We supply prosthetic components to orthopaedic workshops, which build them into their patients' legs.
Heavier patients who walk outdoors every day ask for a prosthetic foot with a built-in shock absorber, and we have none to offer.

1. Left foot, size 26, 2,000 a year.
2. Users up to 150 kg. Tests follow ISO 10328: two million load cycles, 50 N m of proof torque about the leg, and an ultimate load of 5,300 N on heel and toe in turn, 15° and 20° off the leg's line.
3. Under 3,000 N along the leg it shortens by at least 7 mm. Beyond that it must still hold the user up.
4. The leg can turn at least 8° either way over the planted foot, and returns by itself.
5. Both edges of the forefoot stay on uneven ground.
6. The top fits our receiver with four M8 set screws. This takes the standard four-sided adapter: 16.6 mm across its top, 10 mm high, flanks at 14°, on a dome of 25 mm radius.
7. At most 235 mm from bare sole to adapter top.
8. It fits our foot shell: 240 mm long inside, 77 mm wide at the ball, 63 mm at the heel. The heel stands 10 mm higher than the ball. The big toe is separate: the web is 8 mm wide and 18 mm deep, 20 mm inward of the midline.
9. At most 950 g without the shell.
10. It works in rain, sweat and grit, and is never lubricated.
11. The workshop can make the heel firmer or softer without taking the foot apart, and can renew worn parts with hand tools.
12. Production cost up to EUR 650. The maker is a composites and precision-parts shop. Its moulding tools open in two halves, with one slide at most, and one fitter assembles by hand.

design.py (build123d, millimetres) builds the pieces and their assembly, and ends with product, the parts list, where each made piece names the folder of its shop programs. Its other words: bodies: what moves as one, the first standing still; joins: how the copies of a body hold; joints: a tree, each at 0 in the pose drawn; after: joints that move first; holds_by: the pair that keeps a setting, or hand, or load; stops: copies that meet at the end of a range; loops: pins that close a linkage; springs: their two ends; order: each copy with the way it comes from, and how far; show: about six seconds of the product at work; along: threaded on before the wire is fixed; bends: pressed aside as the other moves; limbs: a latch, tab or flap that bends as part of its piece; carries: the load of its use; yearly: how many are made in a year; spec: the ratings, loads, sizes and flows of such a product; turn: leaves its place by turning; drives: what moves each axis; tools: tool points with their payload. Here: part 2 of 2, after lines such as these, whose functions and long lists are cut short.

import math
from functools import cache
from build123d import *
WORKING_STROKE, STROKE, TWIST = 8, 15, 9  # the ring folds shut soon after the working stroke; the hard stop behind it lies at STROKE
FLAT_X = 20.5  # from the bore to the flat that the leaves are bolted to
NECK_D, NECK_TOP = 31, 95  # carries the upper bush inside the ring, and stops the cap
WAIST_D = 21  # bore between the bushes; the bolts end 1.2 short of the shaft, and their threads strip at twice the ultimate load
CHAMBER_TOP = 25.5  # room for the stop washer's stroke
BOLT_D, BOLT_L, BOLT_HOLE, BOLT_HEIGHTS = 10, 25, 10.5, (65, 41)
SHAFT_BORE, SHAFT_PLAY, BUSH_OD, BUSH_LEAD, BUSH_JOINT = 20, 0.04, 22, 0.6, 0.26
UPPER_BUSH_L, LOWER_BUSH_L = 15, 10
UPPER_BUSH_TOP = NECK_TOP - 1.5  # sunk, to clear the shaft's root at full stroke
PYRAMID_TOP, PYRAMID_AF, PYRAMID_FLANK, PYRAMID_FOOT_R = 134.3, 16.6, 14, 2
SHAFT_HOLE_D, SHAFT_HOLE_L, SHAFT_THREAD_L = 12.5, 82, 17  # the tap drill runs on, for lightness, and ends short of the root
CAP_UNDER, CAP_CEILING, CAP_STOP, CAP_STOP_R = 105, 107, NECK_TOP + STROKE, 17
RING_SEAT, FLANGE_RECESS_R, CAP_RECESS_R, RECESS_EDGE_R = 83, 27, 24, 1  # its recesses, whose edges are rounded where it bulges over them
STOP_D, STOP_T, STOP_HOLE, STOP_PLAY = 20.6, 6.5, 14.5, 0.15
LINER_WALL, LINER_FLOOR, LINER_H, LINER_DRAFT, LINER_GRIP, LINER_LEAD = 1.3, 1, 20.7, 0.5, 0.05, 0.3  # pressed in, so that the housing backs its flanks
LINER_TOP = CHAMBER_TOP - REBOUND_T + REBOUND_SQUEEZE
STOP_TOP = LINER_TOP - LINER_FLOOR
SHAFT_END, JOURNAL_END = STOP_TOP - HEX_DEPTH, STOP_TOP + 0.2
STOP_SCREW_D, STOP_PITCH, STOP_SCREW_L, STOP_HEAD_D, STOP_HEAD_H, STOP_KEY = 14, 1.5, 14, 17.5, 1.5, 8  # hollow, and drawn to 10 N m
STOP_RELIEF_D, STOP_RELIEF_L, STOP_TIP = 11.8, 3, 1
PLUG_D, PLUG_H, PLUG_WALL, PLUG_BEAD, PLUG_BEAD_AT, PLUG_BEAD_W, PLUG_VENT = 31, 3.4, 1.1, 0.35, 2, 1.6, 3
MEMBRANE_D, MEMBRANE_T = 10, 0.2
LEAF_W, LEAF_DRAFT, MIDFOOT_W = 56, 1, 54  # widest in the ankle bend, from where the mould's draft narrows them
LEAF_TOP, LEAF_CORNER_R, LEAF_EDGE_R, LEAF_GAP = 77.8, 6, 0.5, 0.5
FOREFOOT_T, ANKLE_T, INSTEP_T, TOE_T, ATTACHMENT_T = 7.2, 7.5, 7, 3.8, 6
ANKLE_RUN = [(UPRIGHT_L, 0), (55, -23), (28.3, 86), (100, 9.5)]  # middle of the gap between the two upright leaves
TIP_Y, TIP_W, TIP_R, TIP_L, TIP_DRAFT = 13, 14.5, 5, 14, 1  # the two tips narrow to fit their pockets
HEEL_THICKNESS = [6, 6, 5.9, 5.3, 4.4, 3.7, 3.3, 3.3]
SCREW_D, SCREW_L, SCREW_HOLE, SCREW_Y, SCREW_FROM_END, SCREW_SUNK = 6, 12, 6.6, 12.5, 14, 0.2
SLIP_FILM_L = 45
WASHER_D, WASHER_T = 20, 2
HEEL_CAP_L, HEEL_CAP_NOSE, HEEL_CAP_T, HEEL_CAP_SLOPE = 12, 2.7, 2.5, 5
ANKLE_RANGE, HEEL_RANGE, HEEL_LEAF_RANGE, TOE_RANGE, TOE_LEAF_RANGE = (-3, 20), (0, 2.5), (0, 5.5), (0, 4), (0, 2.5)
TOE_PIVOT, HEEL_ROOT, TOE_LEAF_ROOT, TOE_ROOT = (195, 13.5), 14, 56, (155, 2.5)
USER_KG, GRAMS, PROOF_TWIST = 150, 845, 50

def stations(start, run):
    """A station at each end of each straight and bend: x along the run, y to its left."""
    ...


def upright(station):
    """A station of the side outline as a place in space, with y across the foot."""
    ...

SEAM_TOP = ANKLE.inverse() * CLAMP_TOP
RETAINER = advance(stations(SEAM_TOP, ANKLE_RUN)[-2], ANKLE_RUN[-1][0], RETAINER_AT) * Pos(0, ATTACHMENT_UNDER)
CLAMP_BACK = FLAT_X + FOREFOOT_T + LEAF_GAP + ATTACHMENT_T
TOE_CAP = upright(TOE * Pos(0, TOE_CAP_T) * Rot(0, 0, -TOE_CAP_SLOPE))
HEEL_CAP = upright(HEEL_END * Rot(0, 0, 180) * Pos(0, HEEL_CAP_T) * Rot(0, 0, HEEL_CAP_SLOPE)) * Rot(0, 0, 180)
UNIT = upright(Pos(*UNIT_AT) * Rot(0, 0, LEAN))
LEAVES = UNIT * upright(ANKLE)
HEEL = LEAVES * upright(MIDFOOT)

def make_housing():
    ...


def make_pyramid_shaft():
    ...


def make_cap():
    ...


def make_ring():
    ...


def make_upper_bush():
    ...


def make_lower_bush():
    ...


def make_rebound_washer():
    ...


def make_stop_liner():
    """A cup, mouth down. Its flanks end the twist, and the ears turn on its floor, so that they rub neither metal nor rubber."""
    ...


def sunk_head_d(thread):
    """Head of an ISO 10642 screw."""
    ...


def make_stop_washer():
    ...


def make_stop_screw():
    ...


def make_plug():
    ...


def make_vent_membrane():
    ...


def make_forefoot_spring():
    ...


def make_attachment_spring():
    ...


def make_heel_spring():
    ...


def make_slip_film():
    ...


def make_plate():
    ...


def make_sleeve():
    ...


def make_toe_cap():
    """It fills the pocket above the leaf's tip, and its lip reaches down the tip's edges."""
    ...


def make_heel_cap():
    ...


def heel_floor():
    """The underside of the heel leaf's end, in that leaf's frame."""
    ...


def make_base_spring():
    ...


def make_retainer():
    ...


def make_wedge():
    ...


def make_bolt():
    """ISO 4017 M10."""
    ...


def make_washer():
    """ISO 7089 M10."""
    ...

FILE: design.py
def sunk_screw(thread, length, key):
    """ISO 10642."""
    head_r = sunk_head_d(thread) / 2
    with BuildPart() as screw:
        with BuildSketch(Plane.XZ):
            Polygon((0, 0), (0, -length), (thread / 2 - 0.6, -length), (thread / 2, 0.6 - length), (thread / 2, thread / 2 - head_r), (head_r, 0), align=None)
        revolve(axis=Axis.Z)
        with BuildSketch():
            RegularPolygon(key / 2, 6, major_radius=False)
        extrude(amount=-0.4 * thread, mode=Mode.SUBTRACT)
    return screw.part


def make_midfoot_screw():
    return sunk_screw(SCREW_D, SCREW_L, 4)


if __name__ == "__main__":
    backward = Rot(0, -90, 0)
    bolt_x = -CLAMP_BACK - WASHER_T
    toe_cap, washer, bolt, screw, sleeve = make_toe_cap(), make_washer(), make_bolt(), make_midfoot_screw(), make_sleeve()
    assembly = Compound(children=[
        Location() * make_base_spring(),  # Base spring-1
        LEAVES * make_forefoot_spring(),  # Forefoot spring-1
        LEAVES * make_attachment_spring(),  # Attachment spring-1
        HEEL * make_heel_spring(),  # Heel spring-1
        *[LEAVES * TOE_CAP * Pos(0, y, 0) * toe_cap for y in (-TIP_Y, TIP_Y)],  # Toe cap
        HEEL * HEEL_CAP * make_heel_cap(),  # Heel cap-1
        *[HEEL * Pos(0, y, ATTACHMENT_T - SCREW_SUNK) * screw for y in (-SCREW_Y, SCREW_Y)],  # Midfoot screw
        *[HEEL * Pos(0, y, -HEEL_THICKNESS[0]) * sleeve for y in (-SCREW_Y, SCREW_Y)],  # Sleeve
        HEEL * Pos(SCREW_FROM_END - SLIP_FILM_L / 2, 0, ATTACHMENT_T) * make_slip_film(),  # Slip film-1
        LEAVES * upright(RETAINER) * make_retainer(),  # Wedge retainer-1
        LEAVES * upright(RETAINER) * make_wedge(),  # Heel wedge-1
        UNIT * Pos(-FLAT_X - FOREFOOT_T, 0, sum(BOLT_HEIGHTS) / 2) * backward * make_plate(),  # Clamp plate-1
        *[UNIT * Pos(-CLAMP_BACK, 0, z) * backward * washer for z in BOLT_HEIGHTS],  # Washer
        *[UNIT * Pos(bolt_x, 0, z) * backward * Rot(0, 0, turn) * bolt for z, turn in zip(BOLT_HEIGHTS, (0, 30))],  # Bolt
        UNIT * make_housing(),  # Housing-1
        UNIT * Pos(0, 0, UPPER_BUSH_TOP) * make_upper_bush(),  # Upper bush-1
        UNIT * Pos(0, 0, CHAMBER_TOP + LOWER_BUSH_L) * make_lower_bush(),  # Lower bush-1
        UNIT * Pos(0, 0, LINER_TOP) * make_rebound_washer(),  # Rebound washer-1
        UNIT * Pos(0, 0, LINER_TOP - LINER_H) * make_stop_liner(),  # Stop liner-1
        UNIT * make_plug(),  # Plug-1
        UNIT * Pos(0, 0, PLUG_WALL) * make_vent_membrane(),  # Vent membrane-1
        UNIT * make_ring(),  # Ring-1
        UNIT * make_pyramid_shaft(),  # Pyramid shaft-1
        UNIT * make_cap(),  # Cap-1
        UNIT * Pos(0, 0, STOP_TOP) * make_stop_washer(),  # Stop washer-1
        UNIT * Pos(0, 0, STOP_TOP - STOP_T + STOP_HEAD_H) * Rot(180, 0, 0) * make_stop_screw(),  # Stop screw-1
    ])


def spot(place, x=0, y=0, z=0):
    return list((place * Pos(x, y, z)).position)


def way(place, x=0, y=0, z=0):
    return list((place * Pos(x, y, z)).position - place.position)


def made(name, material, finish, **more):
    return {name: {"folder": name.lower().replace(" ", "_"), "material": material, "finish": finish, **more}}


CARBON, TRUE_CARBON = "bakelite", "carbon/epoxy prepreg, intermediate modulus"
TITANIUM, TRUE_TITANIUM = "titanium grade 2", "titanium Ti-6Al-4V"
CARBON_LOOK = "#332d2b plastic"
LINED = {"material": "mild steel strip, lined with sintered bronze and PTFE", "finish": "tin-plated steel"}
UP, DOWN, BACK, AHEAD = way(UNIT, z=1), way(UNIT, z=-1), way(UNIT, x=-1), way(UNIT, x=1)
ON_THE_CLAMP = ["Housing-1", "Upper bush-1", "Lower bush-1", "Rebound washer-1", "Stop liner-1", "Plug-1", "Vent membrane-1", "Ring-1",
                "Bolt-1", "Bolt-2", "Washer-1", "Washer-2", "Clamp plate-1"]
ABOVE_ANKLE = [[-120, -30, -20], [0, 30, 120]]
SPLIT = stations(SEAM_TOP, ANKLE_RUN)[-1] * Pos(TOE_LEAF_ROOT, LEAF_GAP / 2)
HALVES = [("inner", -1, "Toe cap-1"), ("outer", 1, "Toe cap-2")]
AT_REST = {"heel": 0, "ankle": 0, "shock.slide": 0, "shock.turn": 0, "inner toe": 0, "outer toe": 0}
product = {
    "name": "Carbon prosthetic foot with shock and torsion unit",
    "yearly": 2000,
    "pieces": {
        **made("Base spring", "TPE", "#35302e plastic"),  # a polyester elastomer of 63 Shore D: 280 MPa stiff, yields at 20, springs back from 7%
        **made("Forefoot spring", CARBON, CARBON_LOOK, order_as=TRUE_CARBON),
        **made("Attachment spring", CARBON, CARBON_LOOK, order_as=TRUE_CARBON),
        **made("Heel spring", CARBON, CARBON_LOOK, order_as=TRUE_CARBON),
        **made("Toe cap", "PA6", "#35302e plastic"),
        **made("Heel cap", "PA6", "#35302e plastic"),
        **made("Sleeve", "stainless steel 420", "stainless steel"),  # hardened and tempered, to bear the screw's pull
        **made("Slip film", "PET", "black plastic"),
        **made("Wedge retainer", "PA6", "dark grey plastic"),
        **made("Heel wedge", "TPU", "#e3c493 plastic"),
        **made("Clamp plate", "stainless steel 304", "stainless steel"),
        **made("Housing", "aluminium 7075-T6", "#a39e99 anodised aluminium", threads=[
            {"male": False, "d": BOLT_D, "pitch": 1.5, "from": [-FLAT_X, 0, z], "to": [-WAIST_D / 2, 0, z]} for z in BOLT_HEIGHTS]),
        **made("Plug", "TPU", "dark grey plastic"),
        **made("Ring", "TPU", "#4b4549 plastic"),
        **made("Pyramid shaft", TITANIUM, "titanium", order_as=TRUE_TITANIUM, threads=[
            {"male": False, "d": STOP_SCREW_D, "pitch": STOP_PITCH, "from": [0, 0, SHAFT_END], "to": [0, 0, SHAFT_END + SHAFT_THREAD_L]}]),
        **made("Cap", "aluminium 7075-T6", "#a39e99 anodised aluminium"),
        **made("Rebound washer", "rubber NBR", "black rubber"),
        **made("Stop liner", "acetal (POM)", "white plastic"),
        **made("Stop washer", "aluminium 7075-T6", "aluminium"),
        **made("Stop screw", "aluminium 7075-T6", "aluminium", threads=[
            {"male": True, "d": STOP_SCREW_D, "pitch": STOP_PITCH, "from": [0, 0, -STOP_RELIEF_L], "to": [0, 0, -STOP_SCREW_L]}]),
        "Upper bush": {"bought": f"wrapped PTFE composite bush {SHAFT_BORE} x {BUSH_OD} x {UPPER_BUSH_L}", **LINED, "grams": 7.5},
        "Lower bush": {"bought": f"wrapped PTFE composite bush {SHAFT_BORE} x {BUSH_OD} x {LOWER_BUSH_L}", **LINED, "grams": 5},
        "Vent membrane": {"bought": f"self-adhesive vent {MEMBRANE_D} mm, IP67, membrane on polyester fleece", "material": "PET", "finish": "white plastic", "grams": 0.02},
        # Every screw has a dry patch of threadlocker; the M10 bolts are drawn to 30 N m
        "Bolt": {"bought": f"ISO4017 M{BOLT_D}x{BOLT_L}", "finish": "stainless steel"},
        "Washer": {"bought": f"ISO7089 M{BOLT_D}", "finish": "stainless steel"},
        # With no wedge fitted, the heel leaf prises on these two: they are of class 10.9, and drawn to 11 N m
        "Midfoot screw": {"bought": f"ISO10642 M{SCREW_D}x{SCREW_L} 10.9", "finish": "zinc flake steel"},
    },
    "bodies": {
        "base": ["Base spring-1"],
        "leaves": ["Forefoot spring-1", "Attachment spring-1", "Heel spring-1", "Toe cap-1", "Toe cap-2", "Heel cap-1", "Midfoot screw-1", "Midfoot screw-2",
                   "Sleeve-1", "Sleeve-2", "Slip film-1", "Wedge retainer-1", "Heel wedge-1", *ON_THE_CLAMP],
        "slider": ["Pyramid shaft-1", "Cap-1", "Stop washer-1", "Stop screw-1"],
    },
    "joins": [
        ["Upper bush-1", "Housing-1", "press"], ["Lower bush-1", "Housing-1", "press"], ["Stop liner-1", "Housing-1", "press"],
        ["Plug-1", "Housing-1", "snap"], ["Vent membrane-1", "Plug-1", "glue"],
        ["Cap-1", "Pyramid shaft-1", "glue"],
        ["Toe cap-1", "Forefoot spring-1", "glue"], ["Toe cap-2", "Forefoot spring-1", "glue"], ["Heel cap-1", "Heel spring-1", "glue"],
        ["Sleeve-1", "Heel spring-1", "glue"], ["Sleeve-2", "Heel spring-1", "glue"],  # bonded against turning
        ["Wedge retainer-1", "Attachment spring-1", "glue"], ["Slip film-1", "Attachment spring-1", "glue"], ["Heel wedge-1", "Wedge retainer-1", "snap"],
    ],
    # The foot is passive: the wearer's weight moves every axis, and the leaves and the ring bring it back. It has no motor, cable or board.
    "drives": [],
    "tools": [{"on": "Pyramid shaft-1", "at": spot(UNIT, z=PYRAMID_TOP), "payload_kg": USER_KG}],
    "joints": [
        # At heel strike the heel leaf flattens and the leaves rock back in the toe pockets; there is no pin, and the heel leaf springs back
        {"name": "heel", "type": "hinge", "on": "base", "moves": "leaves", "at": [TOE_PIVOT[0], 0, TOE_PIVOT[1]], "axis": [0, -1, 0], "range": HEEL_RANGE, "holds_by": "load"},
        {"name": "shock", "type": "turn-slide", "on": "ankle", "moves": "slider", "at": spot(UNIT, z=NECK_TOP), "axis": DOWN,
         "range": {"slide": [0, STROKE], "turn": [-TWIST, TWIST]}},
    ],
    "limbs": [
        {"name": "ankle", "of": "Forefoot spring-1", "box": ABOVE_ANKLE, "at": spot(LEAVES), "axis": [0, 1, 0], "range": ANKLE_RANGE, "with": ON_THE_CLAMP, "after": {"heel": 0}},
        {"name": "ankle rear", "of": "Attachment spring-1", "box": ABOVE_ANKLE, "at": spot(LEAVES), "axis": [0, 1, 0], "range": ANKLE_RANGE},
        {"name": "heel leaf", "of": "Heel spring-1", "box": [[-120, -30, -50], [-HEEL_ROOT, 30, 10]], "at": spot(HEEL, -HEEL_ROOT, 0, -HEEL_THICKNESS[0] / 2),
         "axis": [0, 1, 0], "range": HEEL_LEAF_RANGE, "with": ["Heel cap-1"]},
        *[{"name": f"{side} leaf", "of": "Forefoot spring-1", "box": [[SPLIT.position.X, min(0, 30 * s), 0], [200, max(0, 30 * s), 150]],
           "at": spot(LEAVES * upright(SPLIT), y=s * LEAF_W / 4), "axis": [0, -1, 0], "range": TOE_LEAF_RANGE, "with": [cap]} for side, s, cap in HALVES],
        *[{"name": f"{side} toe", "of": "Base spring-1", "box": [[TOE_ROOT[0], min(0, 50 * s), -5], [240, max(0, 50 * s), 30]],
           "at": [TOE_ROOT[0], s * TIP_Y, TOE_ROOT[1]], "axis": [0, -1, 0], "range": TOE_RANGE} for side, s, _ in HALVES],
    ],
    "loops": [
        {"between": ["ankle", "ankle rear"], "at": spot(UNIT, -CLAMP_BACK + ATTACHMENT_T, 0, BOLT_HEIGHTS[0]), "axis": [0, 1, 0]},
        {"between": ["base", "heel leaf"], "type": "slot", "at": spot(HEEL * HEEL_CAP, -HEEL_CAP_L / 2, 0, -HEEL_CAP_T), "axis": [0, 1, 0], "along": way(HEEL * heel_floor(), x=1)},
        *[{"between": [f"{side} toe", f"{side} leaf"], "type": "slot", "at": [TOE_PIVOT[0], s * TIP_Y, TOE_PIVOT[1]], "axis": [0, 1, 0], "along": [1, 0, 0]} for side, s, _ in HALVES],
    ],
    "stops": [
        {"joint": "shock.slide", "at": 0, "between": ["Stop washer-1", "Stop liner-1"]},
        {"joint": "shock.slide", "at": STROKE, "between": ["Cap-1", "Housing-1"]},
        *[{"joint": "shock.turn", "at": end, "between": ["Stop washer-1", "Stop liner-1"]} for end in (-TWIST, TWIST)],
    ],
    "springs": [{"copy": "Ring-1", "from": ["ankle", spot(UNIT, z=RING_SEAT)], "to": ["slider", spot(UNIT, z=CAP_CEILING)]}],
    "bends": [["Heel wedge-1", "heel leaf"]],
    "carries": [{"on": ["Pyramid shaft-1"], "newtons": round(USER_KG * 9.81)}],
    "spec": {"grams": GRAMS, "size": [235, 72, 210], "loads": [{"joint": "shock.turn", "newton_metres": PROOF_TWIST}]},
    "order": [
        {"put": ["Housing-1"]},
        {"put": ["Lower bush-1"], "from": DOWN, "travel": 38},
        {"put": ["Upper bush-1"], "from": UP, "travel": 20},
        {"put": ["Rebound washer-1"], "from": DOWN, "travel": 28},
        {"put": ["Stop liner-1"], "from": DOWN, "travel": 28},
        {"put": ["Ring-1"], "from": UP, "travel": 20},
        {"group": "slider", "steps": [{"put": ["Pyramid shaft-1"]}, {"put": ["Cap-1"], "from": DOWN, "travel": 98}]},
        # The shaft goes in with the pyramid square to the foot and two corners of its hexagon fore and aft
        {"put": ["@slider"], "from": UP, "travel": 90},
        # The hexagon enters its seat while the ring is still slack, and the screw then draws its preload
        {"put": ["Stop washer-1"], "from": DOWN, "travel": 30},
        {"put": ["Stop screw-1"], "from": DOWN, "travel": 42},
        {"group": "plug", "steps": [{"put": ["Plug-1"]}, {"put": ["Vent membrane-1"], "from": UP, "travel": 5}]},
        {"put": ["@plug"], "from": DOWN, "travel": 6},
        # The leaves and the plate are stacked on the two bolts, which line them up, and go on the housing as one
        {"group": "leaves", "steps": [
            {"put": ["Heel spring-1"]},
            {"put": ["Heel cap-1"], "from": way(HEEL * HEEL_CAP, z=1), "travel": 8},
            {"put": ["Sleeve-1", "Sleeve-2"], "from": way(HEEL, z=-1), "travel": 8},
            {"group": "attachment", "steps": [{"put": ["Attachment spring-1"]}, {"put": ["Wedge retainer-1"], "from": way(HEEL, z=-1), "travel": 6}]},
            {"put": ["@attachment"], "from": way(HEEL, z=1), "travel": 15},
            {"put": ["Midfoot screw-1", "Midfoot screw-2"], "from": way(HEEL, z=1), "travel": 15},
            {"put": ["Slip film-1"], "from": way(HEEL, z=1), "travel": 5},
            {"put": ["Washer-1", "Washer-2"], "from": BACK, "travel": 10},
            {"put": ["Bolt-1", "Bolt-2"], "from": BACK, "travel": 28},
            {"put": ["Clamp plate-1"], "from": AHEAD, "travel": 20},
            {"group": "forefoot", "steps": [{"put": ["Forefoot spring-1"]}, {"put": ["Toe cap-1", "Toe cap-2"], "from": way(LEAVES * TOE_CAP, z=1), "travel": 8}]},
            {"put": ["@forefoot"], "from": AHEAD, "travel": 20}]},
        {"put": ["@leaves"], "from": BACK, "travel": 25},
        # The base spring slides over the toes; a fixture then draws its heel back, swings it up and lets it close over the heel cap
        {"put": ["Base spring-1"], "turn": {"at": [TOE_PIVOT[0], 0, TOE_PIVOT[1]], "axis": [0, -1, 0], "angle": 5}, "from": [1, 0, 0], "travel": 40},
        {"put": ["Heel wedge-1"], "from": [0, -1, 0], "travel": 45},
    ],
    "show": [{"move": {**AT_REST, **move}, "seconds": seconds} for move, seconds in (
        ({"heel": HEEL_RANGE[1], "ankle": ANKLE_RANGE[0], "shock.slide": WORKING_STROKE}, 1),
        ({"heel": 1, "ankle": 2, "shock.slide": 6, "shock.turn": TWIST}, 1),
        ({"ankle": 8, "shock.slide": 6, "shock.turn": -TWIST, "outer toe": TOE_RANGE[1]}, 1.2),
        ({"ankle": ANKLE_RANGE[1], "shock.slide": WORKING_STROKE, "inner toe": TOE_RANGE[1]}, 1.2),
        ({"ankle": -1}, 0.8),
        ({}, 0.6))],
}
